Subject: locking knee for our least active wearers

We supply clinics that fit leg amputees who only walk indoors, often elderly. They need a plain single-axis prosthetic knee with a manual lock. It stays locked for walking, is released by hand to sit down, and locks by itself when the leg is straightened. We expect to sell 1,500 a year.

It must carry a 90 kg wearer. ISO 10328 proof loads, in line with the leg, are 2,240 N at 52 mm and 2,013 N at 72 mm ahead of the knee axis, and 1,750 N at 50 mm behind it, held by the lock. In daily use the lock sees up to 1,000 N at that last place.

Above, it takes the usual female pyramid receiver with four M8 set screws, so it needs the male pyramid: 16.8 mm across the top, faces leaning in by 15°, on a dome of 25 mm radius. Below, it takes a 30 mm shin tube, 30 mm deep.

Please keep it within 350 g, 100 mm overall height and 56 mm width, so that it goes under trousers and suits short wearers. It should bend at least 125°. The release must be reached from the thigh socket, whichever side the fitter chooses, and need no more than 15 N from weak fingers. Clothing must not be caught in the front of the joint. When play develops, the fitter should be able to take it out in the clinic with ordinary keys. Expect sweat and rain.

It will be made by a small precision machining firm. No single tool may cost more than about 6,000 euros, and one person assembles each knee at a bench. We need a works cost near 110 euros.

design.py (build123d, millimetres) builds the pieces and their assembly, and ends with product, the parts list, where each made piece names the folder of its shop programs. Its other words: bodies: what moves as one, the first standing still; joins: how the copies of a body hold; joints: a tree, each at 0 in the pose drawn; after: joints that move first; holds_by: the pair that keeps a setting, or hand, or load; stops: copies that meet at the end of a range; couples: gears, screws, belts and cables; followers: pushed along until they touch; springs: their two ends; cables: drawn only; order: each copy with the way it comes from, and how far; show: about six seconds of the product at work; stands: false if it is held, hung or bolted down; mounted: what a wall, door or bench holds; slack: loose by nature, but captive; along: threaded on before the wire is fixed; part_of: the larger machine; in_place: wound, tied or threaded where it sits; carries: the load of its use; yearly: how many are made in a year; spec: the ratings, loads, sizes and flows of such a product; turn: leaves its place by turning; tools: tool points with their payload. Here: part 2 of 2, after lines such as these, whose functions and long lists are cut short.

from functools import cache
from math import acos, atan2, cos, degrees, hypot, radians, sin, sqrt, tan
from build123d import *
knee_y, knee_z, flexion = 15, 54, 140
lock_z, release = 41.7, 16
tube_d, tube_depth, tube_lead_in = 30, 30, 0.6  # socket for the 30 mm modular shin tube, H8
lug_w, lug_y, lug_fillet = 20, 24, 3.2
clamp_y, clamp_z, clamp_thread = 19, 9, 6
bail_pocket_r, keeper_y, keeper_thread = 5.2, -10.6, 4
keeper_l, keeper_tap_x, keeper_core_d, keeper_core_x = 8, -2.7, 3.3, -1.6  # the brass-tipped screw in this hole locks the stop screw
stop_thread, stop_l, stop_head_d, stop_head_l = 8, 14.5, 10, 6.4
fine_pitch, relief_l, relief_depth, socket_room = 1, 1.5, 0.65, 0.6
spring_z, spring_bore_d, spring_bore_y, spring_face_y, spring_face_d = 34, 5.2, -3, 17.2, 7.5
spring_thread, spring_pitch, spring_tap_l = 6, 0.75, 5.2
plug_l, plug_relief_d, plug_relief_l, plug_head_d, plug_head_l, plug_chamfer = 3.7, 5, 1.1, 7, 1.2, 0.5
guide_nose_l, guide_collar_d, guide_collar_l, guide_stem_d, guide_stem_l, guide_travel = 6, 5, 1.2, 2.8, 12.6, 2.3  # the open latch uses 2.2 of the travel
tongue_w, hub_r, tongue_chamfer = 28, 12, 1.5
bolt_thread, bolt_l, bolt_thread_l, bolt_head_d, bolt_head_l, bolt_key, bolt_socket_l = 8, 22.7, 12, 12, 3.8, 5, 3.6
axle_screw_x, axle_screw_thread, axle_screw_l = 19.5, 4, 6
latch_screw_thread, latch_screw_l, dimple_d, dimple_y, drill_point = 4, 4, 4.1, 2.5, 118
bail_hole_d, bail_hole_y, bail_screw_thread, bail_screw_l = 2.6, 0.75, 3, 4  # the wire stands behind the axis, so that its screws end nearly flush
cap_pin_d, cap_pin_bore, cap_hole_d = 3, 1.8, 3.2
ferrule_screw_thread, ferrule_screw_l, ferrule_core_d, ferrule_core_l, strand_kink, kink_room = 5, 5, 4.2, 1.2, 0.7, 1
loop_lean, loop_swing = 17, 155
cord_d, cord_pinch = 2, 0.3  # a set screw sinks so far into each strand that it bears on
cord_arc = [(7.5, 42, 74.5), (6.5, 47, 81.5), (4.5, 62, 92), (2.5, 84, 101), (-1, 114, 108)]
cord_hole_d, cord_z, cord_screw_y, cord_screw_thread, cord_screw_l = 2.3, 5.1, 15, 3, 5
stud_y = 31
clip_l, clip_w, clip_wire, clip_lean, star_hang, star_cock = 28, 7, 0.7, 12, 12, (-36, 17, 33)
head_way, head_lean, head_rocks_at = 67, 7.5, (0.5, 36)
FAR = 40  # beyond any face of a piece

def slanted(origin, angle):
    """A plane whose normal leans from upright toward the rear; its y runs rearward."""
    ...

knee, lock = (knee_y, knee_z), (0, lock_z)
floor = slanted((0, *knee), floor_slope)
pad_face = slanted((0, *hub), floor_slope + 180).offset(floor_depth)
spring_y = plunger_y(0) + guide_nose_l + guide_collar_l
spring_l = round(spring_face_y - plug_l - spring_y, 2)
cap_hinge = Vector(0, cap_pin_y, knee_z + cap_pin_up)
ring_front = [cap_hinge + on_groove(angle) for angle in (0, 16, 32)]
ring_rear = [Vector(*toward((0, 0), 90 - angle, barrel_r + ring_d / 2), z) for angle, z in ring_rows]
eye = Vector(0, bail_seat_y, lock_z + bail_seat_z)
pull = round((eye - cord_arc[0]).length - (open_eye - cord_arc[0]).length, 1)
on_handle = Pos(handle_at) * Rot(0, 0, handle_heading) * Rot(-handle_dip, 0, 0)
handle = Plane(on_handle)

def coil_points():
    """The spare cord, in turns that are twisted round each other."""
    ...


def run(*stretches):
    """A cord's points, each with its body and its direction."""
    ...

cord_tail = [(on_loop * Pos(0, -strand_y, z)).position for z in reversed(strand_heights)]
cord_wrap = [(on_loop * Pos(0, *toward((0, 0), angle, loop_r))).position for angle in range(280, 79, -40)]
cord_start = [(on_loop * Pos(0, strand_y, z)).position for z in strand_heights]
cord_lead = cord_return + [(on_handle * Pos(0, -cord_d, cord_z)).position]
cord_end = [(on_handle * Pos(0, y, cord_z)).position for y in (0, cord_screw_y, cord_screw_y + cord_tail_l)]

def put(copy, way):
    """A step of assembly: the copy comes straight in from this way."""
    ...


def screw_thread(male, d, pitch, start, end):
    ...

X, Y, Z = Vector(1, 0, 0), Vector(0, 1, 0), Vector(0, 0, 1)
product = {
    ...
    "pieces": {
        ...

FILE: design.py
        "Pyramid bolt": {"folder": "pyramid_bolt", "material": "alloy steel 42CrMo4", "finish": "zinc steel",  # class 10.9, tightened to 25 N m with paste on its cone, for about 17 kN
                         "threads": [screw_thread(True, bolt_thread, fine_pitch, Z * (bolt_thread_l - bolt_l), Z * -bolt_l)]},
        "Extension stop": {"folder": "extension_stop", "material": "stainless steel 420", "finish": "stainless steel"},
        "Stop screw": {"folder": "stop_screw", "material": "stainless steel 420", "finish": "stainless steel",
                       "threads": [screw_thread(True, stop_thread, fine_pitch, Z * -(stop_head_l + relief_l), Z * -stop_l)]},
        "Knee axle": {"folder": "knee_axle", "material": "stainless steel 420", "finish": "stainless steel"},
        "Bush": {"folder": "bush", "material": "phosphor bronze", "finish": "bronze"},
        "Latch": {"folder": "latch", "material": "stainless steel 420", "finish": "stainless steel"},
        "Lock shaft": {"folder": "lock_shaft", "material": "stainless steel 420", "finish": "stainless steel"},
        "Bail": {"folder": "bail", "material": "stainless spring steel 301", "finish": "stainless steel"},
        "Guide pin": {"folder": "guide_pin", "material": "stainless steel 420", "finish": "stainless steel"},
        "Lock spring": {"folder": "lock_spring", "material": "stainless steel 304", "finish": "stainless steel"},
        "Spring screw": {"folder": "spring_screw", "material": "stainless steel 303", "finish": "stainless steel",
                         "threads": [screw_thread(True, spring_thread, spring_pitch, Z * -plug_relief_l, Z * -plug_l)]},
        "Kneecap": {"folder": "kneecap", "material": "PA6", "finish": "#f1f0e6 plastic"},
        "Cable guide": {"folder": "cable_guide", "material": "brass C360", "finish": "brass"},
        "Cable clamp": {"folder": "cable_clamp", "material": "brass C360", "finish": "nickel"},
        "Handle": {"folder": "handle", "material": "PA6", "finish": "#f6f4e6 plastic"},
        "Nipple": {"folder": "nipple", "material": "brass C360", "finish": "brass"},
        "Stud": {"folder": "stud", "material": "stainless steel 303", "finish": "stainless steel"},
        "Star nut": {"folder": "star_nut", "material": "steel DC01", "finish": "zinc steel"},
        "Cap pin": {"bought": f"spring pin ISO 8752 {cap_pin_d} x {tongue_w}", "material": "stainless spring steel 301", "finish": "stainless steel", "grams": 1},
        "Keeper screw": {"bought": f"set screw M{keeper_thread} x {keeper_l} with brass tip", "material": "stainless steel 304", "finish": "stainless steel", "grams": 0.6,
                         "threads": [screw_thread(True, keeper_thread, 0.7, [0, 0, 0], Z * -keeper_l)]},
        "Latch screw": {"bought": f"ISO4026 M{latch_screw_thread}x{latch_screw_l}", "finish": "stainless steel"},
        "Axle screw": {"bought": f"ISO4026 M{axle_screw_thread}x{axle_screw_l}", "finish": "stainless steel"},
        "Bail screw": {"bought": f"ISO4026 M{bail_screw_thread}x{bail_screw_l}", "finish": "stainless steel"},
        "Cable screw": {"bought": f"ISO4026 M{ferrule_screw_thread}x{ferrule_screw_l}", "finish": "stainless steel"},
        "Handle screw": {"bought": f"ISO4026 M{cord_screw_thread}x{cord_screw_l}", "finish": "stainless steel"},
        "Clamp screw": {"bought": f"ISO4762 M{clamp_thread}x{lug_w}", "finish": "zinc steel"},  # class 10.9, tightened to 12 N m
        "Ring": {"bought": "O-ring 36.17 x 2.62, EPDM 50 Shore A", "material": "rubber EPDM", "finish": "black rubber", "grams": 0.8},
        "Paper clip": {"bought": f"paper clip {clip_l} mm", "material": "spring steel", "finish": "zinc steel", "grams": 0.3},
    },
    # The ring stretches from the shin to the kneecap, and is listed with the shin
    # The stud stands in the wearer's socket, whose wall also keeps the handle on it; as shipped it lies loose in its slot
    "bodies": {
        "thigh": ["Upper section-1", "Pyramid-1", "Pyramid bolt-1", "Extension stop-1", "Bush-1", "Bush-2", "Cap pin-1", "Stud-1"],
        "shin": ["Lower section-1", "Knee axle-1", "Axle screw-1", "Axle screw-2", "Stop screw-1", "Keeper screw-1", "Clamp screw-1", "Lock spring-1", "Spring screw-1", "Ring-1"],
        "lock": ["Latch-1", "Lock shaft-1", "Latch screw-1", "Bail-1", "Bail screw-1", "Bail screw-2"],
        "plunger": ["Guide pin-1"],
        "kneecap": ["Kneecap-1"],
        "loop": ["Cable guide-1", "Cable clamp-1", "Cable screw-1"],
        "handle": ["Handle-1", "Nipple-1", "Handle screw-1", "Handle screw-2", "Paper clip-1", "Star nut-1"],
    },
    "joins": [
        ["Bush-1", "Upper section-1", "press"], ["Bush-2", "Upper section-1", "press"], ["Extension stop-1", "Upper section-1", "glue"],
        ["Cap pin-1", "Upper section-1", "press"], ["Nipple-1", "Handle-1", "press"],
        ["Paper clip-1", "Handle-1", "linked"], ["Star nut-1", "Paper clip-1", "linked"],
    ],
    "joints": [
        {"name": "knee", "type": "hinge", "on": "thigh", "moves": "shin", "at": [0, *knee], "axis": X, "range": [0, flexion],
         "after": {"pull": pull, "loop": -loop_swing}, "holds_by": ["Latch-1", "Upper section-1"]},
        {"name": "lock", "type": "hinge", "on": "shin", "moves": "lock", "at": [0, *lock], "axis": X, "range": [0, release]},
        {"name": "plunger", "type": "slide", "on": "shin", "moves": "plunger", "at": [0, spring_y, spring_z], "axis": [0, 1, 0], "range": [0, guide_travel]},
        {"name": "kneecap", "type": "hinge", "on": "thigh", "moves": "kneecap", "at": cap_hinge, "axis": X, "range": [-15, 75]},
        {"name": "loop", "type": "hinge", "on": "lock", "moves": "loop", "at": eye, "axis": X, "slack": True},
        {"name": "pull", "type": "slide", "on": "thigh", "moves": "handle", "at": (on_handle * Pos(0, stud_y, 0)).position, "axis": handle.y_dir, "range": [0, pull]},
    ],
    "stops": [
        {"joint": "knee", "at": 0, "between": ["Extension stop-1", "Stop screw-1"]},
        {"joint": "knee", "at": flexion, "between": ["Upper section-1", "Lower section-1"]},
        {"joint": "lock", "at": 0, "between": ["Latch-1", "Lower section-1"]},
        {"joint": "lock", "at": release, "between": ["Latch-1", "Lower section-1"]},
        {"joint": "pull", "at": pull, "between": ["Latch-1", "Lower section-1"]},
    ],
    # Once the fitter has cut off the coil, 9 mm of taut cord turn the lock to its stop, which ends the pull.
    # The handle's slot has 11 mm more, in reserve for slack, stretch and realignment.
    "couples": [{"follows": "lock", "drive": "pull", "ratio": release / pull, "cable": True}],
    # The spring shuts the lock by itself: the chin pushes the hooks aside, and they drop over the teeth when the knee is straight.
    "followers": [
        {"joint": "plunger", "between": ["Guide pin-1", "Latch-1"], "toward": -1},
        {"joint": "kneecap", "between": ["Kneecap-1", "Lower section-1"], "toward": 1},
    ],
    "springs": [
        {"copy": "Lock spring-1", "from": ["plunger", [0, spring_y, spring_z]], "to": ["shin", [0, spring_y + spring_l, spring_z]]},
        {"copy": "Ring-1", "from": ["shin", ring_rear[-1]], "to": ["kneecap", ring_front[0]]},
    ],
    # The knee has no electrics. Its one cable is the nylon release cord: looped round the guide on the bail, closed by the clamp, pinched in the handle's nipple
    # and knotted behind it once its length is set.
    "cables": [{"d": cord_d, "finish": "#eeeccd plastic", "through": run(("loop", cord_tail), ("lock", cord_wrap), ("loop", cord_start), ("thigh", cord_arc + coil_points() + cord_lead), ("handle", cord_end))}],
    # The pyramid's spigot, its bolt's thread and the extension stop are bedded in retaining compound, which also seals them; axle and lock take silicone grease.
    # The stud and every other screw take medium thread locker; the stop screw and its keeper take a wicking grade once they are set.
    # Last, the stop screw is set, with the knee bent: 20 degrees back in from where the hooks bind. The lock must then be seen to snap shut.
    # 0.1 mm at the screw is 0.33 degrees at the knee.
    "order": [
        {"put": ["Lower section-1"]},
        put("Stop screw-1", floor.z_dir), put("Keeper screw-1", -X),
        # The lock is built and tried in the open fork; the latch's screw finds the shaft's dimple.
        put("Latch-1", floor.z_dir), put("Lock shaft-1", X), put("Latch screw-1", Y),
        put("Guide pin-1", Y), put("Lock spring-1", Y), put("Spring screw-1", Y),
        {"group": "head", "steps": [
            {"put": ["Upper section-1"]}, put("Bush-1", -X), put("Bush-2", X), put("Extension stop-1", pad_face.z_dir), put("Pyramid-1", Z), put("Pyramid bolt-1", Z)]},
        # The head comes in from the rear, leaning back, and is rocked forward under the hooks, which yield if it brushes them.
        {**put("@head", slanted((0, 0, 0), head_way).z_dir), "turn": {"at": [0, *head_rocks_at], "axis": X, "angle": -head_lean}},
        put("Knee axle-1", X), {"put": ["Axle screw-1", "Axle screw-2"], "from": Y, "travel": FAR},
        # The guide is threaded on the wire while one half of that is still straight; the bail's last four bends shut it in.
        {"group": "bail", "steps": [{"put": ["Bail-1"]}, {"put": ["Cable guide-1"], "along": "Bail-1"}]},
        # The bail comes forward past the waist; its tips then go up into the shaft.
        {"put": ["@bail"], "path": [Z * -8.3, (Y - Z) * 3, Z * -2, Y * FAR]},
        {"put": ["Bail screw-1", "Bail screw-2"], "from": -Y, "travel": FAR},
        put("Kneecap-1", -Y), put("Cap pin-1", X), {"put": ["Ring-1"], "in_place": "opened"}, put("Clamp screw-1", X),
        put("Cable clamp-1", Y), put("Cable screw-1", X),
        put("Handle-1", Y), put("Nipple-1", handle.x_dir), put("Handle screw-1", -handle.x_dir), put("Handle screw-2", handle.x_dir), put("Stud-1", handle.z_dir),
        put("Star nut-1", -Z), {"put": ["Paper clip-1"], "in_place": "threaded"},
    ],
    "show": [
        {"move": {"pull": pull}, "seconds": 0.8},
        {"move": {"knee": 100, "loop": -loop_swing}, "seconds": 2.2},
        {"move": {"knee": 0, "loop": 0}, "seconds": 2.2},
        {"move": {"pull": 0}, "seconds": 0.5},
    ],
    "carries": [{"on": ["Lower section-1"], "newtons": 900, "way": Z}],
    "tools": [{"on": "Lower section-1", "at": [0, 0, tube_depth], "payload_kg": 90}],
    # The wearer's socket holds both the pyramid and the handle's stud.
    "stands": False, "mounted": ["Pyramid-1", "Stud-1"], "part_of": "prosthetic leg",
    "spec": {
        "grams": 298,
        "mates": [["Stud-1", "M4"], ["Star nut-1", "M4"]],
        "work": [{"drive": "pull", "by": "finger", "out": "lock", "travel": release}],
        # Proof loads of ISO 10328: level P5, ahead of the knee axis and onto the stop, and that of knee locks, behind it and onto the hooks.
        # At the last, hooks and teeth stay under their yield; at the ultimate load, which is twice that, they yield at the skin and hold.
        "loads": [{"on": "Lower section-1", "newtons": newtons, "way": Z, "at": [0, knee_y + behind, tube_depth]} for newtons, behind in ((2240, -52), (2013, -72), (1750, 50))],
    },
}
